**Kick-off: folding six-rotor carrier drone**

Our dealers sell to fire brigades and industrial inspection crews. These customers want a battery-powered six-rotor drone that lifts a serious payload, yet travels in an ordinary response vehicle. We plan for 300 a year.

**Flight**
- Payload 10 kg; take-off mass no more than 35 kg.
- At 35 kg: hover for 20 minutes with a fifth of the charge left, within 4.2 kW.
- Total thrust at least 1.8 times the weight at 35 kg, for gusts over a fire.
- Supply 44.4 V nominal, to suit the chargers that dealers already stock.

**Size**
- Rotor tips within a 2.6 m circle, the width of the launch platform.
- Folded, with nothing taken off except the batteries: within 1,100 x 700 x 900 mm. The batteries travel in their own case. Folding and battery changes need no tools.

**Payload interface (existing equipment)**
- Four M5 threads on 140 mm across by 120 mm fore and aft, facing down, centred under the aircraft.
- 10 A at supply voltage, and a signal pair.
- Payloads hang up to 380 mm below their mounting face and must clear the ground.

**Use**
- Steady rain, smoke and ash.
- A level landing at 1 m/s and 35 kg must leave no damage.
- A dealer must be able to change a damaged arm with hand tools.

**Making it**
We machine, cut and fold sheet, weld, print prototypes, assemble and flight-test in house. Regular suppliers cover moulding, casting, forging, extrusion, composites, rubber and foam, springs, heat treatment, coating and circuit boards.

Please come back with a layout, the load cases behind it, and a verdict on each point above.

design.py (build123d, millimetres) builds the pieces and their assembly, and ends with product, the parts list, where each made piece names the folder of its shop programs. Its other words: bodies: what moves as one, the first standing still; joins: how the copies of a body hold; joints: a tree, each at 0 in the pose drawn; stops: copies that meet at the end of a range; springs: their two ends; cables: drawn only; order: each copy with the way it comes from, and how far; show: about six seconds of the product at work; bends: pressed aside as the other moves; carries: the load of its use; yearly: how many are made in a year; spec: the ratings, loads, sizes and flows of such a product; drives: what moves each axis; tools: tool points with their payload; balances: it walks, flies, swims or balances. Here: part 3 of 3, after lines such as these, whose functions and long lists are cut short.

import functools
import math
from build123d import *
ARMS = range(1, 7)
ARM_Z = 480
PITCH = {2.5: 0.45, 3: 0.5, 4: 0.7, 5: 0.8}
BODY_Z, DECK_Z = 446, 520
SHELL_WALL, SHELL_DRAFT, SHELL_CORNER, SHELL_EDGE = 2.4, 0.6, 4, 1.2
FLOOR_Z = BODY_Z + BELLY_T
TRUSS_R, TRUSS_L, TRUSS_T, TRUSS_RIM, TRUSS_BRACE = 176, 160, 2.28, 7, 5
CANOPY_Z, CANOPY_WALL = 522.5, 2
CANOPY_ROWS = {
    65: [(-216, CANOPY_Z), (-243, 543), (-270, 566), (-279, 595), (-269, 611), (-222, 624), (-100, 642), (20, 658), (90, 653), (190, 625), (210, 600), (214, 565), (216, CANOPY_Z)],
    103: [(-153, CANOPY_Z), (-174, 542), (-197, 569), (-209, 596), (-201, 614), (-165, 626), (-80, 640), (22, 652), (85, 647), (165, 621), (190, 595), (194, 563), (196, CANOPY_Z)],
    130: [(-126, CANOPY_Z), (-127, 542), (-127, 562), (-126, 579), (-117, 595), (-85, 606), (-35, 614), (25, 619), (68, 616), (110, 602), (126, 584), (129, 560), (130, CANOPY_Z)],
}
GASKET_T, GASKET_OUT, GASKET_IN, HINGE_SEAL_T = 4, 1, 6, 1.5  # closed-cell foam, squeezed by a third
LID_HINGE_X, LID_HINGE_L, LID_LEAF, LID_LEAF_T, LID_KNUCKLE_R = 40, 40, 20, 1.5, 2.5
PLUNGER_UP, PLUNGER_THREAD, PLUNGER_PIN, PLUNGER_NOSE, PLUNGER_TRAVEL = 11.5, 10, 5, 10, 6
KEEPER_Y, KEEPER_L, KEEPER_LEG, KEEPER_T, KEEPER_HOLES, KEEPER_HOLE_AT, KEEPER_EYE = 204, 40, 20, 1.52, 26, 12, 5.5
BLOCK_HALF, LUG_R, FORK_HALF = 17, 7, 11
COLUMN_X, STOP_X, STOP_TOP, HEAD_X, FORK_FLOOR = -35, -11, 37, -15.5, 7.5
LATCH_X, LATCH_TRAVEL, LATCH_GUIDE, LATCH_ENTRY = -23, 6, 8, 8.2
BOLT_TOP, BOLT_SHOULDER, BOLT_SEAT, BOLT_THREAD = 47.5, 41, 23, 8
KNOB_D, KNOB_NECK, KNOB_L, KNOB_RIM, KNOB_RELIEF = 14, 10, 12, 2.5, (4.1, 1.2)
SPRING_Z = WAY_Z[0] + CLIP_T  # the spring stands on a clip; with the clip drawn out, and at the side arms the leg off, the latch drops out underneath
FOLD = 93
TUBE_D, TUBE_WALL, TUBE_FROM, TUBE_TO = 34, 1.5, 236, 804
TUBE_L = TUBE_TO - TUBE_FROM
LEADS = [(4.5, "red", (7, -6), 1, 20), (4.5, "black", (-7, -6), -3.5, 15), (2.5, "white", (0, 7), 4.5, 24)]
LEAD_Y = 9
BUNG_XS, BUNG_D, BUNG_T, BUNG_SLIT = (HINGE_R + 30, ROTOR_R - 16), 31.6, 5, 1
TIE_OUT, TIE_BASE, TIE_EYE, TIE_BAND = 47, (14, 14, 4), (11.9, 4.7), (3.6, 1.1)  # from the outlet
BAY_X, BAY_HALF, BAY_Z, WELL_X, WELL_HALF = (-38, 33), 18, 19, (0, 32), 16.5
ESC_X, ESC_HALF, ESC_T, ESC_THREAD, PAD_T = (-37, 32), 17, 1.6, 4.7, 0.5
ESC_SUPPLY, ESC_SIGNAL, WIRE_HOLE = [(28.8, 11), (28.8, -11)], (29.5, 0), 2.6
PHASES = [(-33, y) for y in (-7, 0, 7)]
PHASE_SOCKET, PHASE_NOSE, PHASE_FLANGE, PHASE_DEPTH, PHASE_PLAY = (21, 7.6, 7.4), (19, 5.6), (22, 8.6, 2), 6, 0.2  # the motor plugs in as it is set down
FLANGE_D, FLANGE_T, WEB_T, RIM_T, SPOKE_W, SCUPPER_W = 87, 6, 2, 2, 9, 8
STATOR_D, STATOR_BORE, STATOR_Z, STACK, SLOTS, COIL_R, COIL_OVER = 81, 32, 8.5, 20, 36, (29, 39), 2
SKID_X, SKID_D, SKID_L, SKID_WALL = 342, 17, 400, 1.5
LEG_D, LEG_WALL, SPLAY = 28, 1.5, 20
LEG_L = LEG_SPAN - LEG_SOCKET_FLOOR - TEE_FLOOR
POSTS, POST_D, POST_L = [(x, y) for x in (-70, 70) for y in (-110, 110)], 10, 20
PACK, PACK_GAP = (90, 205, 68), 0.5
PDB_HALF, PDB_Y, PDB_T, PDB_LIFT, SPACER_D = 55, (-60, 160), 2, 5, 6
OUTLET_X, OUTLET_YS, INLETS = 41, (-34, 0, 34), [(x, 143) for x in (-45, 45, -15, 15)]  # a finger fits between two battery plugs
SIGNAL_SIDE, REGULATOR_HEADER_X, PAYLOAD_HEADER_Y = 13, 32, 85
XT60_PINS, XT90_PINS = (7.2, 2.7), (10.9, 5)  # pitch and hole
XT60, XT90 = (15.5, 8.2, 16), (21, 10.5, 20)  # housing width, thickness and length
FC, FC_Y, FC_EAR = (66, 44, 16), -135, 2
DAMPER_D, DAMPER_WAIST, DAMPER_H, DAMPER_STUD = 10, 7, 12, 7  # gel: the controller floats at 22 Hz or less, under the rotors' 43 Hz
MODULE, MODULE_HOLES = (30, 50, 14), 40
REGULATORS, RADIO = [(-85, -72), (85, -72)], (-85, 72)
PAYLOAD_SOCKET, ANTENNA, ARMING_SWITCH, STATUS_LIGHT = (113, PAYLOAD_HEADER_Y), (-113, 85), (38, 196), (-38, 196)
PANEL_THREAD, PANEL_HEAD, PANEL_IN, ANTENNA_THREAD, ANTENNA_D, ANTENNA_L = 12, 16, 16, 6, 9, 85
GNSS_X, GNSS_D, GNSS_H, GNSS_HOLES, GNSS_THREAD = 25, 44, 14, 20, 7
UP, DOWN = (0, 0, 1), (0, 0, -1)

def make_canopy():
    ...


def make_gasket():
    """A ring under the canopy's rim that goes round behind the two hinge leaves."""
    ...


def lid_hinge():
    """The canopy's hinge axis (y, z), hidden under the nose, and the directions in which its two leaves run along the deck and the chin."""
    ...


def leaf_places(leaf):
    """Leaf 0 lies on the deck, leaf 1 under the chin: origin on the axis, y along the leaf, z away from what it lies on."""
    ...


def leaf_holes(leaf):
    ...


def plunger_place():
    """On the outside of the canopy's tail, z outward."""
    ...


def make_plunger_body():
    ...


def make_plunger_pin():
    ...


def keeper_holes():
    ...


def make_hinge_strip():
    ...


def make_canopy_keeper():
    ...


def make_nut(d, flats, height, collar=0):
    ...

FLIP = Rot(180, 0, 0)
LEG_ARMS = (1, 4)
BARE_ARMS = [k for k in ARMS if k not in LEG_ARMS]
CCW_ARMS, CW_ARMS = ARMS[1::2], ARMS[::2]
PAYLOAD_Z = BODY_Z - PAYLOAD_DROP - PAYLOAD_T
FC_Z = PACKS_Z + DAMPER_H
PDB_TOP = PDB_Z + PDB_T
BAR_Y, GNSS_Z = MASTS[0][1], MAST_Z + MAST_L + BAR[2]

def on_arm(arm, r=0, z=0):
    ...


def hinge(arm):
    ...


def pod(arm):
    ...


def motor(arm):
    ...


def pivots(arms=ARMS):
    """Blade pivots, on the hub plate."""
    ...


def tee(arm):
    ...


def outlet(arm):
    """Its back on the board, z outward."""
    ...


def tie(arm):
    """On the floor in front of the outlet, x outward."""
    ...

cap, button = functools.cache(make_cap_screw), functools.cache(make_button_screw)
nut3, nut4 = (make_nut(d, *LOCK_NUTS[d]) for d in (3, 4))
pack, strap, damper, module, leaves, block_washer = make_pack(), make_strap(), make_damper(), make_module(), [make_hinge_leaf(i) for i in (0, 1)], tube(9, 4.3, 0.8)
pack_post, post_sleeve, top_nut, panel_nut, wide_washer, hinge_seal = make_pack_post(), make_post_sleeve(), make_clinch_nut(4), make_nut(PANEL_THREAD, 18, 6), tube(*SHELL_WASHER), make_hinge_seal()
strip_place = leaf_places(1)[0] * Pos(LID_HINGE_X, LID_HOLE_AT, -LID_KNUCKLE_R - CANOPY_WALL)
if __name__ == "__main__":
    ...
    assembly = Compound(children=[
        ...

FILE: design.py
        Pos(0, 0, DECK_Z) * make_gasket(),  # Gasket-1
        Pos(0, KEEPER_Y, DECK_Z) * Rot(0, 0, 180) * make_canopy_keeper(),  # Canopy keeper-1
        *[Pos(x, y, DECK_Z + KEEPER_T) * button(3, 10) for x, y in keeper_holes()],  # Keeper screw
        *[Pos(x, y, DECK_Z - SHELL_WALL) * FLIP * nut3 for x, y in keeper_holes()],  # Keeper nut
        strip_place * make_hinge_strip(),  # Hinge strip-1
        *[place * leaves[0] for place in leaf_places(0)],  # Body leaf
        *[place * leaves[1] for place in leaf_places(1)],  # Canopy leaf
        *[Pos(x, CANOPY_ROWS[65][0][0] - GASKET_OUT, DECK_Z + LID_LEAF_T) * hinge_seal for x in (-LID_HINGE_X, LID_HINGE_X)],  # Hinge seal
        *[place * Pos(0, 0, LID_LEAF_T) * button(3, 10) for place in leaf_holes(0)],  # Leaf screw
        *[place * Pos(0, 0, LID_LEAF_T) * button(3, 8) for place in leaf_holes(1)],  # Chin screw
        *[place * Pos(0, 0, -SHELL_WALL) * FLIP * nut3 for place in leaf_holes(0)],  # Leaf nut
        Pos(0, 0, CANOPY_Z) * make_canopy(),  # Canopy-1
        plunger_place() * Pos(0, 0, -CANOPY_WALL) * FLIP * make_nut(PLUNGER_THREAD, 16, 5),  # Plunger nut-1
        plunger_place() * make_plunger_body(),  # Plunger body-1
        plunger_place() * make_plunger_pin(),  # Plunger pin-1
    ])


# ---------------------------------------------------------------- the product

def spot(place, *point):
    return [round(v, 3) for v in (place * Pos(*point or (0, 0, 0))).position]


def way(place, *direction):
    return [round(v, 6) for v in (place * Pos(*direction)).position - place.position]


def copies(name, count):
    return [f"{name}-{i + 1}" for i in range(count)]


def share(name, arm, each=1):
    """The copies of a piece that belong to one arm."""
    return [f"{name}-{(arm - 1) * each + i + 1}" for i in range(each)]


def blades(arm, name="Blade"):
    return share(f"{name} {'CCW' if arm in CCW_ARMS else 'CW'}", (arm + 1) // 2, 2)


def block_of(arm):
    return f"Leg block-{LEG_ARMS.index(arm) + 1}" if arm in LEG_ARMS else f"Corner block-{BARE_ARMS.index(arm) + 1}"


def put(names, direction=UP, travel=40, **more):
    return {"put": [names] if isinstance(names, str) else names, "from": list(direction), "travel": travel, **more}


def group(name, first, *steps):
    return {"group": name, "steps": [{"put": [first]}, *steps]}


def made(folder, material, finish, *threads):
    return {"folder": folder, "material": material, "finish": finish, **({"threads": list(threads)} if threads else {})}


def thread(d, start, end, male=False, pitch=None):
    return {"male": male, "d": d, "pitch": pitch or PITCH[d], "from": list(start), "to": list(end)}


def unit(name, finish, grams, *threads, material=None):
    return {"bought": name, "finish": finish, "grams": grams, **({"threads": list(threads)} if threads else {}), **({"material": material} if material else {})}


def carbon_tube(d, wall, length):
    grams = round(math.pi * (d - wall) * wall * length * 1.55e-3)
    return unit(f"roll-wrapped carbon fibre tube {d} x {wall} x {length:.0f}, twill face, ground to h9", CARBON, grams, material="carbon fibre")


AL, AL_HARD, STAINLESS, STAINLESS_HARD, LAMINATE = "aluminium 6061-T6", "aluminium 7075-T6", "stainless steel 303", "stainless steel 420", "phenolic laminate"
BLACK, CARBON, RED = "#242426 anodised aluminium", "#353537 plastic", "#b0282a anodised aluminium"
BLACK_STAINLESS = "#242426 stainless steel"
MOTOR_KIT = "frameless brushless outrunner motor 8120, 100 rpm/V, 44.4 V 2100 W"
LID_HINGE, PLUNGER = "stainless butt hinge 40 x 40, reverse assembled", "spring index plunger M10x1 with 5 mm pin"
PHASE_PAIR = "three-pole blind-mate power connector, 3.5 mm contacts, 60 A"
panel_thread = thread(PANEL_THREAD, (0, 0, 0), (0, 0, PANEL_IN), True, 1)
module_threads = [thread(3, (0, end * MODULE_HOLES / 2, 0), (0, end * MODULE_HOLES / 2, 7)) for end in (-1, 1)]

pieces = {
    "Body shell": made("body_shell", "PA6-GF30", "#2b2b2d plastic"),
    "Belly plate": made("belly_plate", LAMINATE, "#2b2b2d plastic"),
    "Top plate": made("top_plate", AL, BLACK),
    "Side web": made("side_web", AL, BLACK),
    "Battery tray": made("battery_tray", LAMINATE, "#2b2b2d plastic"),
    "Payload plate": made("payload_plate", AL, BLACK),
    "Tray post": made("tray_post", AL, RED, thread(5, (0, 0, 0), (0, 0, POST_L))),
    "Payload spacer": made("payload_spacer", AL, "aluminium"),
    "Board spacer": made("board_spacer", "acetal (POM)", "white plastic"),
    "Pack post": made("pack_post", AL, RED),
    "Post sleeve": made("post_sleeve", "foam", "black rubber"),
    "Mast": made("mast", AL, RED),
    "Receiver bar": made("receiver_bar", AL, BLACK),
    "Distribution board": made("distribution_board", "FR4", "green"),
    "Canopy": made("canopy", "ASA", "#2e2e30 plastic"),
    "Gasket": made("gasket", "foam", "black rubber"),
    "Hinge seal": made("hinge_seal", "foam", "black rubber"),
    "Canopy keeper": made("canopy_keeper", "stainless steel 304", "stainless steel"),
    "Hinge strip": made("hinge_strip", AL, "aluminium"),
    "Corner block": made("corner_block", AL_HARD, BLACK),
    "Leg block": made("leg_block", AL_HARD, BLACK),
    "Fold buffer": made("fold_buffer", "rubber EPDM", "black rubber"),
    "Latch bolt": made("latch_bolt", STAINLESS_HARD, "stainless steel", thread(4, (0, 0, -LUG_R), (0, 0, -LUG_R - BOLT_THREAD), True)),
    "Latch knob": made("latch_knob", AL, BLACK, thread(4, (0, 0, -KNOB_RELIEF[1]), (0, 0, -KNOB_L))),
    "Latch spring": made("latch_spring", "stainless spring steel 301", "stainless steel"),
    "Hinge pin": made("hinge_pin", STAINLESS_HARD, "stainless steel"),
    "Hinge bush": made("hinge_bush", "phosphor bronze", "bronze"),
    "Arm socket": made("arm_socket", AL, "aluminium"),
    "Root cover": made("root_cover", "ASA", "white plastic"),
    "Lead bung": made("lead_bung", "rubber EPDM", "black rubber"),
    "Motor pod": made("motor_pod", AL, BLACK),
    "Ribbed base": made("ribbed_base", AL, BLACK),
    "Pod seal": made("pod_seal", "foam", "black rubber"),
    "Speed controller": made("speed_controller", "FR4", "green"),
    "Thermal pad": made("thermal_pad", "silicone", "grey rubber"),
    "Motor base": made("motor_base", AL, BLACK),
    "Rotor bell": made("rotor_bell", AL, BLACK),
    "Rotor shaft": made("rotor_shaft", STAINLESS_HARD, "blackened steel"),
    "Bearing spacer": made("bearing_spacer", STAINLESS, "stainless steel"),
    "Shaft cap": made("shaft_cap", STAINLESS, "stainless steel"),
    "Hub plate": made("hub_plate", AL_HARD, BLACK),
    "Hub bridge": made("hub_bridge", AL_HARD, BLACK),
    "Blade sleeve": made("blade_sleeve", STAINLESS, "stainless steel"),
    "Blade CCW": made("blade_ccw", "PA6-GF30", "#333335 plastic"),
    "Blade CW": made("blade_cw", "PA6-GF30", "#333335 plastic"),
    "Blade core CCW": made("blade_core_ccw", "PA6-GF30", "#333335 plastic"),
    "Blade core CW": made("blade_core_cw", "PA6-GF30", "#333335 plastic"),
    "Leg socket": made("leg_socket", AL, BLACK),
    "Tee": made("tee", AL, BLACK),
    "Skid sleeve": made("skid_sleeve", "foam", "#8a8f92 plastic"),
    "Arm tube": carbon_tube(TUBE_D, TUBE_WALL, TUBE_L),
    "Leg": carbon_tube(LEG_D, LEG_WALL, LEG_L),
    "Skid": carbon_tube(SKID_D, SKID_WALL, SKID_L),
    "Arm rest": {"bought": "FOOT 10x3"},
    "Phase socket": unit(PHASE_PAIR, "black plastic", 3),
    "Phase plug": unit(PHASE_PAIR, "black plastic", 4),
    "Stator": unit(MOTOR_KIT, "copper", 290),
    "Magnet ring": unit(MOTOR_KIT, "#242426 paint", 125),
    "Bearing outer ring": {"bought": "BEARING 6901"},
    "Bearing inner ring": {"bought": "BEARING 6901"},
    "Blade washer": unit("nylon shim washer 8.2 x 16 x 0.5", "black plastic", 0.1, material="PA6"),
    "Wave washer": {**unit("wave spring washer 8.4 x 16 x 0.2, three waves, free height 1.25, 110 N/mm", "stainless steel", 0.2, material="stainless spring steel 301"), "flexible": True},
    "Battery": unit("lithium polymer pack 12S 44.4 V 11 Ah 15C with protection board and thermistor", "#3c4a66 plastic", 2600),
    "Battery strap": unit("hook-and-loop strap 25 x 800", "#b0282a plastic", 20, material="fabric"),
    "Cable tie": unit("cable tie 3.6 on adhesive saddle 14 x 14", "black plastic", 1, material="PA6"),
    "Flight controller": unit("flight controller with two inertial units, barometer and recorder, 5 V 3 W", "#d86a1e plastic", 75),
    "Damper": unit("silicone gel mount 10 x 12 for 20 g, 0.35 N/mm along and 0.12 across, M3 studs", "#c8d0d4 rubber", 3, thread(3, (0, 0, 0), (0, 0, -DAMPER_STUD), True), thread(3, (0, 0, DAMPER_H), (0, 0, DAMPER_H + DAMPER_STUD), True)),
    "Satellite receiver": unit("GNSS receiver with antenna and compass, 5 V 0.5 W", "white plastic", 30, *(thread(3, (x, 0, 0), (x, 0, GNSS_THREAD)) for x in (-GNSS_HOLES / 2, GNSS_HOLES / 2))),
    "Regulator": unit("step-down regulator module 60 V to 5 V 5 A", "aluminium", 30, *module_threads),
    "Radio": unit("control and telemetry radio module 2.4 GHz, 5 V 2 W", "black plastic", 30, *module_threads),
    "Antenna": unit("2.4 GHz whip antenna with bulkhead mount and coaxial lead", "black plastic", 12, thread(ANTENNA_THREAD, (0, 0, 0), (0, 0, PANEL_IN), True, 0.75)),
    "Arming switch": unit("piezo push button M12, sealed, 5 V 20 mA", "#b0282a plastic", 6, panel_thread),
    "Status light": unit("three-colour LED beacon with buzzer M12, sealed, 5 V 1 W", "white plastic", 8, panel_thread),
    "Payload socket": unit("panel socket M12, 2 poles of 60 V 12 A and 2 for signals", "nickel", 12, panel_thread),
    "Arm outlet": unit("XT60PW board socket 60 A", "yellow plastic", 4),
    "Arm plug": unit("XT60 plug 60 A", "yellow plastic", 4),
    "Battery inlet": unit("XT90 board socket 90 A", "yellow plastic", 7),
    "Battery plug": unit("XT90-S anti-spark plug 90 A", "yellow plastic", 8),
    "Body leaf": unit(LID_HINGE, BLACK_STAINLESS, 13),

    "Canopy leaf": unit(LID_HINGE, BLACK_STAINLESS, 10),
    "Plunger body": unit(PLUNGER, "stainless steel", 9, thread(PLUNGER_THREAD, (0, 0, 0), (0, 0, -PLUNGER_NOSE), True, 1)),
    "Plunger pin": unit(PLUNGER, "black plastic", 6),
    **{name: unit("large washer 4.3 x 14 x 1.2", "stainless steel", 1.3) for name in ("Mast washer", "Shell washer")},
    "Blade screw": {"bought": "ISO7380 M4x20", "finish": "stainless steel"},
    **{name: {"bought": size, "finish": BLACK_STAINLESS} for name, size in {
        "Socket screw": "ISO4762 M4x20", "Cover screw": "ISO7380 M2.5x6", "Clocking screw": "ISO7380 M3x8", "Pod screw": "ISO4762 M3x12", "Motor screw": "ISO4762 M4x10", "Hub screw": "ISO4762 M4x20", "Leg screw": "ISO4762 M4x12",
        "Leaf screw": "ISO7380 M3x10", "Chin screw": "ISO7380 M3x8"}.items()},
    **{name: {"bought": size, "finish": "stainless steel"} for name, size in {
        "Block screw": "ISO4762 M4x22", "Block washer": "ISO7089 M4", "Block nut": "ISO10511 M4", "Hinge clip": "DIN6799 5", "Latch clip": "DIN6799 5", "Controller screw": "ISO4762 M2.5x6", "Shaft screw": "ISO7380 M5x12",
        "Board screw": "ISO7380 M3x16", "Board nut": "ISO10511 M3", "Module screw": "ISO7380 M3x8", "Payload socket nut": "ISO4035 M12x1", "Payload nut": "CLINCH M5", "Payload screw": "ISO4762 M5x25",
        "Tray screw": "ISO4762 M5x120", "Damper nut": "ISO10511 M3", "Mast screw": "ISO4762 M4x90", "Keeper screw": "ISO7380 M3x10", "Keeper nut": "ISO10511 M3", "Leaf nut": "ISO10511 M3",
        "Plunger nut": "ISO4035 M10x1", "Block dowel": "ISO2338 4x16", "Top screw": "ISO10642 M4x12", "Top nut": "CLINCH M4", "Shell screw": "ISO7380 M4x10", "Receiver screw": "ISO7380 M3x8",
        "Panel nut": "ISO4035 M12x1", "Antenna nut": "ISO4035 M6x0.75"}.items()},
}

ARM_PIECES = {"Arm socket": 1, "Hinge bush": 2, "Socket screw": 1, "Root cover": 1, "Cover screw": 2, "Arm tube": 1, "Lead bung": 2, "Motor pod": 1, "Ribbed base": 1, "Pod seal": 1, "Pod screw": 4, "Clocking screw": 1, "Thermal pad": 1,
              "Speed controller": 1, "Phase socket": 1, "Phase plug": 1, "Controller screw": 4, "Motor base": 1, "Motor screw": 4, "Stator": 1, "Bearing outer ring": 2}
ROTOR_PIECES = {"Rotor bell": 1, "Magnet ring": 1, "Rotor shaft": 1, "Bearing inner ring": 2, "Bearing spacer": 1, "Shaft cap": 1, "Shaft screw": 1, "Hub plate": 1, "Hub bridge": 1, "Hub screw": 2,
                "Blade sleeve": 2, "Blade washer": 4, "Wave washer": 2, "Blade screw": 2}
SIDE_FOLD = 74.65  # the arms fold with the aircraft lifted and the packs out; the side arms come to rest on the pads of the tees
BLADE_BACK, BLADE_FORWARD, LID_OPEN = 73.4, 108.4, 131.7
lid_y, lid_z = lid_hinge()[0]

bodies = {"frame": [], "canopy": ["Canopy-1", *copies("Canopy leaf", 2), *copies("Chin screw", 4), "Hinge strip-1", "Plunger nut-1", "Plunger body-1"], "canopy latch": ["Plunger pin-1"]}
joints = [
    {"name": "canopy", "type": "hinge", "on": "frame", "moves": "canopy", "at": [0, lid_y, lid_z], "axis": [1, 0, 0], "range": [0, LID_OPEN], "after": {"canopy latch": PLUNGER_TRAVEL}, "holds_by": ["Plunger pin-1", "Canopy keeper-1"]},
    {"name": "canopy latch", "type": "slide", "on": "canopy", "moves": "canopy latch", "at": spot(plunger_place()), "axis": way(plunger_place(), *UP), "range": [0, PLUNGER_TRAVEL], "holds_by": ["Plunger pin-1", "Plunger body-1"]},
]
stops = [{"joint": "canopy", "at": 0, "between": ["Canopy-1", "Gasket-1"]}, {"joint": "canopy", "at": LID_OPEN, "between": ["Canopy-1", "Body shell-1"]}]
joins = [["Body shell-1", "Gasket-1", "glue"]] + [[other, "Canopy-1", "glue"] for other in ("Hinge strip-1", "Plunger nut-1")]
# Clinch nuts are pressed in until the sheet flows into their grooves
joins += [[nut, "Payload plate-1", "press"] for nut in copies("Payload nut", 4)] + [[nut, "Top plate-1", "press"] for nut in copies("Top nut", 8)]
joins += [[f"{part}-{i}", f"{host}-{i}", how] for part, host, how in (("Fold buffer", "Corner block", "glue"), ("Post sleeve", "Pack post", "press")) for i in range(1, 5)]
# The straps stay threaded through the tray, and close on top of the packs by hook and loop
joins += [[strap, pack, "tie"] for strap in copies("Battery strap", 2) for pack in copies("Battery", 4)[2:]]
joins += [[pack, under, "rests"] for pack, under in zip(copies("Battery", 4), ["Battery tray-1"] * 2 + copies("Battery", 2))]
# Plugs, here and at the arms, hold by the friction of their sprung contacts
for inlet, plug in zip(copies("Battery inlet", len(INLETS)), copies("Battery plug", len(INLETS))):
    joins += [[inlet, "Distribution board-1", "solder"], [plug, inlet, "press"]]
springs, drives, bends = [], [], []
for i in (1, 2):
    joins += [[f"Hinge seal-{i}", f"Body leaf-{i}", "glue"], [f"Leg socket-{i}", f"Leg-{i}", "clamp"], [f"Tee-{i}", f"Leg-{i}", "clamp"], [f"Skid-{i}", f"Tee-{i}", "glue"], [f"Arm rest-{i}", f"Tee-{i}", "glue"]]
    joins += [[sleeve, f"Skid-{i}", "press"] for sleeve in share("Skid sleeve", i, 2)]

for k in ARMS:
    hand = 1 if k in CCW_ARMS else -1
    fold = SIDE_FOLD if k in LEG_ARMS else FOLD
    bodies[f"latch {k}"] = [f"Latch bolt-{k}", f"Latch knob-{k}"]
    bodies[f"arm {k}"] = [copy for name, each in ARM_PIECES.items() for copy in share(name, k, each)]
    bodies[f"rotor {k}"] = [copy for name, each in ROTOR_PIECES.items() for copy in share(name, k, each)]
    joints += [
        {"name": f"latch {k}", "type": "slide", "on": "frame", "moves": f"latch {k}", "at": spot(hinge(k), LATCH_X, 0, 0), "axis": list(DOWN), "range": [0, LATCH_TRAVEL]},
        {"name": f"fold {k}", "type": "hinge", "on": "frame", "moves": f"arm {k}", "at": spot(hinge(k)), "axis": way(hinge(k), 0, 1, 0), "range": [0, fold], "after": {f"latch {k}": LATCH_TRAVEL},
         "holds_by": [f"Latch bolt-{k}", f"Arm socket-{k}"], "lifted": True},
        {"name": f"rotor {k}", "type": "hinge", "on": f"arm {k}", "moves": f"rotor {k}", "at": spot(motor(k)), "axis": [0, 0, hand]},
    ]
    stops += [
        {"joint": f"latch {k}", "at": 0, "between": [f"Latch knob-{k}", block_of(k)]},
        {"joint": f"latch {k}", "at": LATCH_TRAVEL, "between": [f"Latch bolt-{k}", f"Latch clip-{k}"]},
        {"joint": f"fold {k}", "at": 0, "between": [f"Arm socket-{k}", block_of(k)]},
        {"joint": f"fold {k}", "at": fold, "between": [f"Arm tube-{k}", f"Arm rest-{LEG_ARMS.index(k) + 1}"] if k in LEG_ARMS else [f"Arm socket-{k}", f"Fold buffer-{BARE_ARMS.index(k) + 1}"]},
    ]
    bends += [] if k in LEG_ARMS else [[f"Fold buffer-{BARE_ARMS.index(k) + 1}", f"Arm socket-{k}"]]
    for letter, blade, core, washer, place in zip("ab", blades(k), blades(k, "Blade core"), share("Blade washer", k, 4)[1::2], pivots([k])):
        name = f"blade {k}{letter}"
        bodies[name] = [blade, core]
        joins.append([blade, core, "overmould"])
        joints.append({"name": name, "type": "hinge", "on": f"rotor {k}", "moves": name, "at": spot(place), "axis": [0, 0, hand], "range": [-BLADE_BACK, BLADE_FORWARD], "holds_by": [washer, blade]})
        stops += [{"joint": name, "at": at, "between": [blade, f"Hub bridge-{k}"]} for at in (-BLADE_BACK, BLADE_FORWARD)]
    springs.append({"copy": f"Latch spring-{k}", "from": ["frame", spot(hinge(k), LATCH_X, 0, SPRING_Z)], "to": [f"latch {k}", spot(hinge(k), LATCH_X, 0, BOLT_SEAT)]})
    # 100 rpm/V gives 0.095 N m/A: 27 A continuous, and 47 A at the controller's limit; 4,400 rpm at 44.4 V with no load.
    # A propeller takes 2 N m for 57 N at 2,600 rpm in laden hover, and 4 N m for 115 N at 3,700 rpm
    drives.append({"joint": f"rotor {k}", "by": [f"Stator-{k}", f"Magnet ring-{k}"], "rated": 2.6, "peak": 4.5, "speed": 26400, "brake": False})
    joins += [[f"Cable tie-{k}", "Belly plate-1", "glue"], [f"Arm outlet-{k}", "Distribution board-1", "solder"], [f"Arm plug-{k}", f"Arm outlet-{k}", "press"],
              [f"Arm socket-{k}", f"Arm tube-{k}", "clamp"], [f"Motor pod-{k}", f"Arm tube-{k}", "clamp"], [f"Ribbed base-{k}", f"Arm tube-{k}", "clamp"], [f"Pod seal-{k}", f"Motor pod-{k}", "glue"],
              [f"Phase socket-{k}", f"Speed controller-{k}", "solder"], [f"Phase plug-{k}", f"Motor base-{k}", "glue"],
              [f"Stator-{k}", f"Motor base-{k}", "glue"], [f"Magnet ring-{k}", f"Rotor bell-{k}", "glue"], [f"Rotor shaft-{k}", f"Rotor bell-{k}", "press"]]
    for name, host in (("Block dowel", block_of(k)), ("Hinge bush", f"Arm socket-{k}"), ("Lead bung", f"Arm tube-{k}"), ("Bearing outer ring", f"Motor base-{k}")):
        joins += [[copy, host, "press"] for copy in share(name, k, 2)]


def latch_steps(k):
    return [group(f"latch {k}", f"Latch bolt-{k}", put(f"Latch spring-{k}", DOWN), put(f"Latch knob-{k}", DOWN, 15)), put(f"@latch {k}", DOWN, 70), put(f"Latch clip-{k}", way(hinge(k), 1, 0, 0))]


def block_steps(k):
    buffer = [] if k in LEG_ARMS else [put(f"Fold buffer-{BARE_ARMS.index(k) + 1}", DOWN, 20)]
    return [group(f"block {k}", block_of(k), put(share("Block dowel", k, 2), DOWN, 20), *buffer), put(f"@block {k}", UP, 50), *latch_steps(k)]


def arm_steps(k):
    out, back, left, right = (way(hinge(k), *d) for d in ((1, 0, 0), (-1, 0, 0), (0, 1, 0), (0, -1, 0)))
    bushes, bungs, pegs, outer, inner = (share(name, k, 2) for name in ("Hinge bush", "Lead bung", "Cover screw", "Bearing outer ring", "Bearing inner ring"))
    washers = share("Blade washer", k, 4)
    return [
        group(f"socket {k}", f"Arm socket-{k}", put(bushes[0], right, 15), put(bushes[1], left, 15)),
        put(f"@socket {k}", out, 50, aside={copy: [0, 0, -LATCH_TRAVEL] for copy in bodies[f"latch {k}"]}),
        put(f"Hinge pin-{k}", right, 45), put(f"Hinge clip-{k}", DOWN, 30),
        # The bell is balanced with its ring and shaft. The winding's ends are soldered into the phase plug before both go into the base
        group(f"bell {k}", f"Rotor bell-{k}", put(f"Rotor shaft-{k}"), put(f"Magnet ring-{k}", DOWN)),
        group(f"motor {k}", f"Motor base-{k}", put([outer[0], inner[0]], DOWN, 20), put(f"Bearing spacer-{k}"), put([outer[1], inner[1]]), put([f"Stator-{k}", f"Phase plug-{k}"]), put(f"@bell {k}"),
              put(f"Shaft cap-{k}", DOWN, 15), put(f"Shaft screw-{k}", DOWN, 20)),
        # The controller comes varnished, with its leads and their plugs. The motor's flange is bedded in liquid gasket
        group(f"controller {k}", f"Speed controller-{k}", put(f"Phase socket-{k}")),
        group(f"pod {k}", f"Motor pod-{k}", put(f"Thermal pad-{k}"), put(f"@controller {k}"), put(share("Controller screw", k, 4)), put(f"@motor {k}"), put(share("Motor screw", k, 4), DOWN)),
        # The plugs go through the tube before the bungs, and through socket and block as the finished arm is pushed home
        group(f"tube {k}", f"Arm tube-{k}", put(bungs[0], back, 50), put(bungs[1], out, 30), put(f"@pod {k}"), put(f"Pod seal-{k}", DOWN, 30), put(f"Ribbed base-{k}", DOWN), put([*share("Pod screw", k, 4), f"Clocking screw-{k}"], DOWN)),
        put(f"@tube {k}", out, 80), put(f"Socket screw-{k}", left, 30), put(f"Root cover-{k}", UP, 80), put(pegs[0], left, 10), put(pegs[1], right, 10),
        put(f"Arm plug-{k}", way(outlet(k), *UP), 12), put(f"Cable tie-{k}"),
        # Each blade is moulded over its core. Blades are paired to 0.1 g, and each propeller is balanced on its pilot
        *[group(f"blade {k}{letter}", core, put(blade)) for letter, blade, core in zip("ab", blades(k), blades(k, "Blade core"))],
        group(f"propeller {k}", f"Hub plate-{k}", put(share("Blade sleeve", k, 2)), put(washers[::2]), *[put(f"@blade {k}{letter}") for letter in "ab"],
              put(washers[1::2]), put(share("Wave washer", k, 2)), put(f"Hub bridge-{k}"), put(share("Blade screw", k, 2))),
        put(f"@propeller {k}"), put(share("Hub screw", k, 2)),
    ]


def leg_steps(i, k):
    down, left, right = (way(tee(k), *d) for d in (DOWN, (0, 1, 0), (0, -1, 0)))
    sleeves, screws = share("Skid sleeve", i, 2), share("Leg screw", i, 2)
    return [put(f"Leg-{i}", down, 60), put(screws[0], left, 20), group(f"skid {i}", f"Tee-{i}", put(f"Skid-{i}", left, 240), put(sleeves[0], right, 110), put(sleeves[1], left, 110), put(f"Arm rest-{i}", way(tee(k), 1, 0, 0))),
            put(f"@skid {i}", down), put(screws[1], left, 20)]


chin_out, tail_out = (way(place, *UP) for place in (leaf_places(1)[0], plunger_place()))
# Every thread that has no lock nut goes together with medium thread locker, and the bearings' outer rings with retaining compound
order = [
    {"put": ["Belly plate-1"]},
    *[step for k in ARMS for step in block_steps(k)],
    put(copies("Leg socket", 2), DOWN), put(copies("Block screw", 24), UP, 80), put(copies("Block washer", 16), DOWN), put(copies("Block nut", 16), DOWN),
    group("board", "Distribution board-1", put(copies("Arm outlet", 6) + copies("Battery inlet", 4))),
    put(copies("Board spacer", 6)), put("@board"), put(copies("Board screw", 6)), put(copies("Board nut", 6), DOWN),
    put([*copies("Regulator", 2), "Radio-1"]), put([*copies("Module screw", 6), "Payload socket-1", "Arming switch-1", "Status light-1", "Antenna-1"], DOWN), put(["Payload socket nut-1", *copies("Panel nut", 2), "Antenna nut-1"]),
    put(copies("Tray post", 4)), put(copies("Payload spacer", 4), DOWN),
    group("payload plate", "Payload plate-1", put(copies("Payload nut", 4))), put("@payload plate", DOWN), put(copies("Payload screw", 4), DOWN),
    put(copies("Side web", 6), UP, 80), group("top plate", "Top plate-1", put(copies("Top nut", 8), DOWN)), put("@top plate"), put(copies("Top screw", 12)),
    *[step for i, k in enumerate(LEG_ARMS, 1) for step in leg_steps(i, k)],
    *[step for k in ARMS for step in arm_steps(k)],
    group("tray", "Battery tray-1", put(copies("Damper", 4)), put(copies("Damper nut", 4), DOWN), put("Flight controller-1"), put(copies("Damper nut", 8)[4:])),
    put("@tray", UP, 80), put(copies("Pack post", 4), UP, 80), put(copies("Post sleeve", 4), UP, 120), put(copies("Tray screw", 4), UP, 130),
    group("shell", "Body shell-1", put(["Gasket-1", "Canopy keeper-1"]), *[put([f"Body leaf-{i}", f"Canopy leaf-{i}"]) for i in (1, 2)], put(copies("Keeper screw", 2) + copies("Leaf screw", 4)),
          put(copies("Hinge seal", 2)), put(copies("Keeper nut", 2) + copies("Leaf nut", 4), DOWN, 90)),
    put("@shell", UP, 150), put(copies("Shell washer", 6) + copies("Mast washer", 2)), put(copies("Shell screw", 6) + copies("Mast", 2)),
    group("receivers", "Receiver bar-1", put(copies("Satellite receiver", 2)), put(copies("Receiver screw", 4), DOWN)), put("@receivers"), put(copies("Mast screw", 2), UP, 100),
    put(copies("Battery", 2), UP, 120), put(copies("Battery", 4)[2:], UP, 80), {"put": copies("Battery strap", 2), "in_place": "tied"}, put(copies("Battery plug", 4), UP, 80),
    group("canopy", "Canopy-1", {"put": ["Hinge strip-1"], "path": [[-10 * v for v in chin_out], [0, 80, 0], [0, 0, -60]]}, {"put": ["Plunger nut-1"], "path": [[-10 * v for v in tail_out], [0, 0, -40]]}),
    put("@canopy", UP, 130), put(copies("Chin screw", 4), chin_out, 15), put(["Plunger body-1", "Plunger pin-1"], tail_out, 25),
]


def lead(d, colour, *points):
    """A cable through (body, place, point, direction), each in the coordinates of its place."""
    return {"d": d, "finish": f"{colour} rubber", "through": [[body, spot(place, *at), way(place, *Vector(heading).normalized())] for body, place, at, heading in points]}


def fixed(at, heading):
    return "frame", Location(), at, heading


def slack_bow(k, lane, level):
    """From the tie to the block, 40 mm longer than taut: folding draws the leads out of this bow. It stands up at the side arms, and lies flat at the others."""
    eye = TIE_BASE[2] + TIE_EYE[1] / 2
    if k in LEG_ARMS:
        points = [((13, lane, eye), (1, 0, 0)), ((39, lane, 31), (0.05, 0, 1)), ((65, lane, 56), (1, 0, 0)), ((90, LEAD_Y / 2 + 0.7 * lane, level + 22), (0.5, 0.1, -0.9))]
    else:
        turn = 1 if k % 3 == 2 else -1
        points = [((10, lane, eye), (1, 0, 0)), ((48 - turn * lane / 2, turn * 38, level + 2), (0, turn, 0.15)), ((32, turn * 84, level + 7), (-0.75, turn * 0.65, 0)), ((8, turn * 114, level + 7), (-0.3, turn, 0))]
    return [("frame", tie(k), at, heading) for at, heading in [((0, lane, eye), (1, 0, 0)), *points]]


def arm_leads(k):
    """Plus, minus and the signal pair: from the board through the tie and the bow, past one side of the latch, through both bungs and up the well to the controller; then the three phases."""
    out, arm, axis = (1, 0, 0), f"arm {k}", on_arm(k, 0, ARM_Z)
    starts = [(3.6, 0, 1.5 * XT60[2]), (-3.6, 0, 1.5 * XT60[2]), (SIGNAL_SIDE, -1.5, 13)]
    leads = []
    for (d, colour, (y, z), lane, level), start, end in zip(LEADS, starts, [*ESC_SUPPLY, ESC_SIGNAL]):
        points = [("frame", outlet(k), start, UP), *slack_bow(k, lane, level), *[("frame", hinge(k), (x, LEAD_Y, level), out) for x in (COLUMN_X, HEAD_X)],
                  *[(arm, axis, (r + along, y, z), out) for r in BUNG_XS for along in (0, BUNG_T)], (arm, pod(k), (end[0] - 16, end[1] * 0.8, -4), out), (arm, pod(k), (*end, BAY_Z + PAD_T), UP)]
        leads.append(lead(d, colour, *points))
    return leads + [lead(5, colour, (arm, motor(k), (x, y, WEB_T + PHASE_FLANGE[2]), UP), (arm, motor(k), (x, y, STATOR_Z - COIL_OVER), UP)) for colour, (x, y) in zip(("yellow", "blue", "black"), PHASES)]


def pack_leads(tier, x, y):
    """Plus and minus of one pack, from its end down to its own plug."""
    end, plug, leads = PACK[1] / 2, PDB_TOP + 1.5 * XT90[2], []
    for colour, side in (("red", -1), ("black", 1)):
        pin = y + side * XT90_PINS[0] / 2
        knee = plug + tier * PACK[2] / 2
        leads.append(lead(5.5, colour, fixed((x, end, knee + pin - end), (0, 1, 0)), *[fixed((x, pin, knee), DOWN)] * tier, fixed((x, pin, plug), DOWN)))
    return leads


def to_controller(d, colour, x, *points):
    """Under the tray and up through its hole into the flight controller."""
    return lead(d, colour, *points, fixed((x, FC_Y + 35, FLOOR_Z + 13), (0, -1, 0)), fixed((x, FC_Y + 16, FLOOR_Z + 13), (0, -1, 0)), fixed((x, FC_Y, FC_Z), UP))


def along_floor(x, y):
    """Beside the board from y to its front corner, and inward from there."""
    side, low = math.copysign(1, x), FLOOR_Z + 2
    return [fixed((x, y, low), (0, -1, 0)), fixed((x, PDB_Y[0] + 4, low), (0, -1, 0)), fixed((side * 38, PDB_Y[0] - abs(x) + 40, FLOOR_Z + 12), (-side, 0, 0))]


# Rails and loads
#   44.4 V, 95 A in laden hover and 282 A peak: four packs side by side, each by 10 AWG leads, an XT90-S plug and an 80 A fuse -> shunt on the distribution board
#   44.4 V, 16 A in hover and 47 A peak, six times: 60 A fuse -> XT60 outlet -> two 12 AWG leads in the arm -> speed controller -> phase socket and plug -> stator
#   44.4 V, 1 A, twice: fused header -> regulator;  44.4 V, 10 A: fused header -> payload socket
#   5 V, 5 A, twice: regulator -> flight controller, which feeds both satellite receivers, the radio, the arming switch and the status light through their own cables
#   Signals: flight controller -> harness -> distribution board -> signal pair in each arm -> speed controller; current and voltage come back by the harness
#     flight controller -> signal pair -> payload socket;  radio -> coaxial lead -> antenna under the belly
#   The rotors have no brake or encoder. They stop on disarming by radio or by the switch under the tail, on loss of their signal, or when the battery plugs are pulled
HEADER_Z, PANEL_Z = PDB_TOP + 2.5, BODY_Z + PANEL_IN - 3
cables = [c for k in ARMS for c in arm_leads(k)] + [c for i, at in enumerate(INLETS) for c in pack_leads(i // 2, *at)] + [
    to_controller(4, "grey", 0, fixed((0, PDB_Y[0] + 1, HEADER_Z), (0, -1, 0))),
    to_controller(2.5, "black", -3.6, fixed((RADIO[0] + MODULE[0] / 2 - 3, RADIO[1] - MODULE[1] / 2, FLOOR_Z + 2), (0, -1, 0)), *along_floor(-64, 20)),
    lead(2, "black", fixed((RADIO[0] - MODULE[0] / 2, ANTENNA[1], PANEL_Z), (-1, 0, 0)), fixed((ANTENNA[0] + ANTENNA_THREAD / 2, ANTENNA[1], PANEL_Z), (-1, 0, 0))),
    lead(4, "red", fixed((PDB_HALF - 1, PAYLOAD_HEADER_Y, HEADER_Z), (1, 0, 0)), fixed((PAYLOAD_SOCKET[0] - PANEL_THREAD / 2, PAYLOAD_HEADER_Y, PANEL_Z), (1, 0, 0))),
    to_controller(2.5, "white", 3.6, fixed((PAYLOAD_SOCKET[0] - 4, PAYLOAD_HEADER_Y - 4.5, PANEL_Z), (-1, -0.5, 0)), *along_floor(64, 48)),
]
for side, (x, y), (panel_x, panel_y) in zip((-1, 1), REGULATORS, (STATUS_LIGHT, ARMING_SWITCH)):
    face, inward = x - side * MODULE[0] / 2, (-side, 0, 0)
    cables += [lead(3, "red", fixed((side * REGULATOR_HEADER_X, PDB_Y[0] + 1, HEADER_Z), (0, -1, 0)), fixed((side * 50, y - 4, FLOOR_Z + 4), (side, 0, 0)), fixed((face, y - 4, FLOOR_Z + 4), (side, 0, 0))),
               to_controller(2.5, "red", side * 9.5, fixed((face, y - 16, FLOOR_Z + 8), inward), fixed((side * 24, y - 16, FLOOR_Z + 12), inward)),
               to_controller(2.5, "grey", side * 6.5, fixed((panel_x, panel_y - PANEL_THREAD / 2, PANEL_Z), (0, -1, 0.1)), fixed((panel_x, TRUSS_R, PANEL_Z + 2), (0, -1, 0)),
                             fixed((side * 52, PDB_Y[1] + 4, FLOOR_Z + 8), (side, -0.5, -0.3)), *along_floor(side * 60, 142)),
               lead(2.5, "black", fixed((side * GNSS_X, BAR_Y + GNSS_D / 2, GNSS_Z + 4), (0, 1, 0)), fixed((side * GNSS_X, FC_Y, GNSS_Z - 23), DOWN), fixed((side * GNSS_X, FC_Y, FC_Z + FC[2]), DOWN))]


def every(name, value, arms=ARMS):
    return {f"{name} {k}": value for k in arms}


def blades_in(angle):
    """Both blades of each rotor swing toward the body."""
    return {f"blade {k}{letter}": side * angle * (1 if k in CCW_ARMS else -1) for k in ARMS for letter, side in (("a", 1), ("b", -1))}


product = {
    "name": "Heavy-lift folding hexacopter",
    "yearly": 300,
    "pieces": pieces,
    "bodies": bodies,
    "joins": joins,
    "joints": joints,
    "stops": stops,
    "springs": springs,
    "bends": bends,
    "drives": drives,
    "tools": [{"on": "Payload plate-1", "at": [0, 0, PAYLOAD_Z], "payload_kg": 10}],
    "balances": True,
    "cables": cables,
    "order": order,
    "carries": [{"on": ["Payload plate-1"], "newtons": 100}],
    # 11.1 kg empty and four packs of 2.6 kg; each rotor pulls 115 N at twice the take-off weight, and the loads name two of the six like arms
    "spec": {"grams": 21500, "volts": 44.4, "watts": 4200, "loads": [{"on": f"Hub plate-{k}", "newtons": 115, "way": list(UP)} for k in ARMS[:2]]},
    "show": [
        {"move": {**every("latch", LATCH_TRAVEL), "canopy latch": PLUNGER_TRAVEL}, "seconds": 0.3},
        {"move": {**every("fold", 42), **blades_in(66), "canopy": 70}, "seconds": 1.2},
        {"move": {**every("fold", 0), **blades_in(0), "canopy": 0}, "seconds": 1.2},
        {"move": {**every("latch", 0), "canopy latch": 0}, "seconds": 0.3},
        {"move": every("rotor", 1800), "seconds": 3, "steady": True},
    ],
}
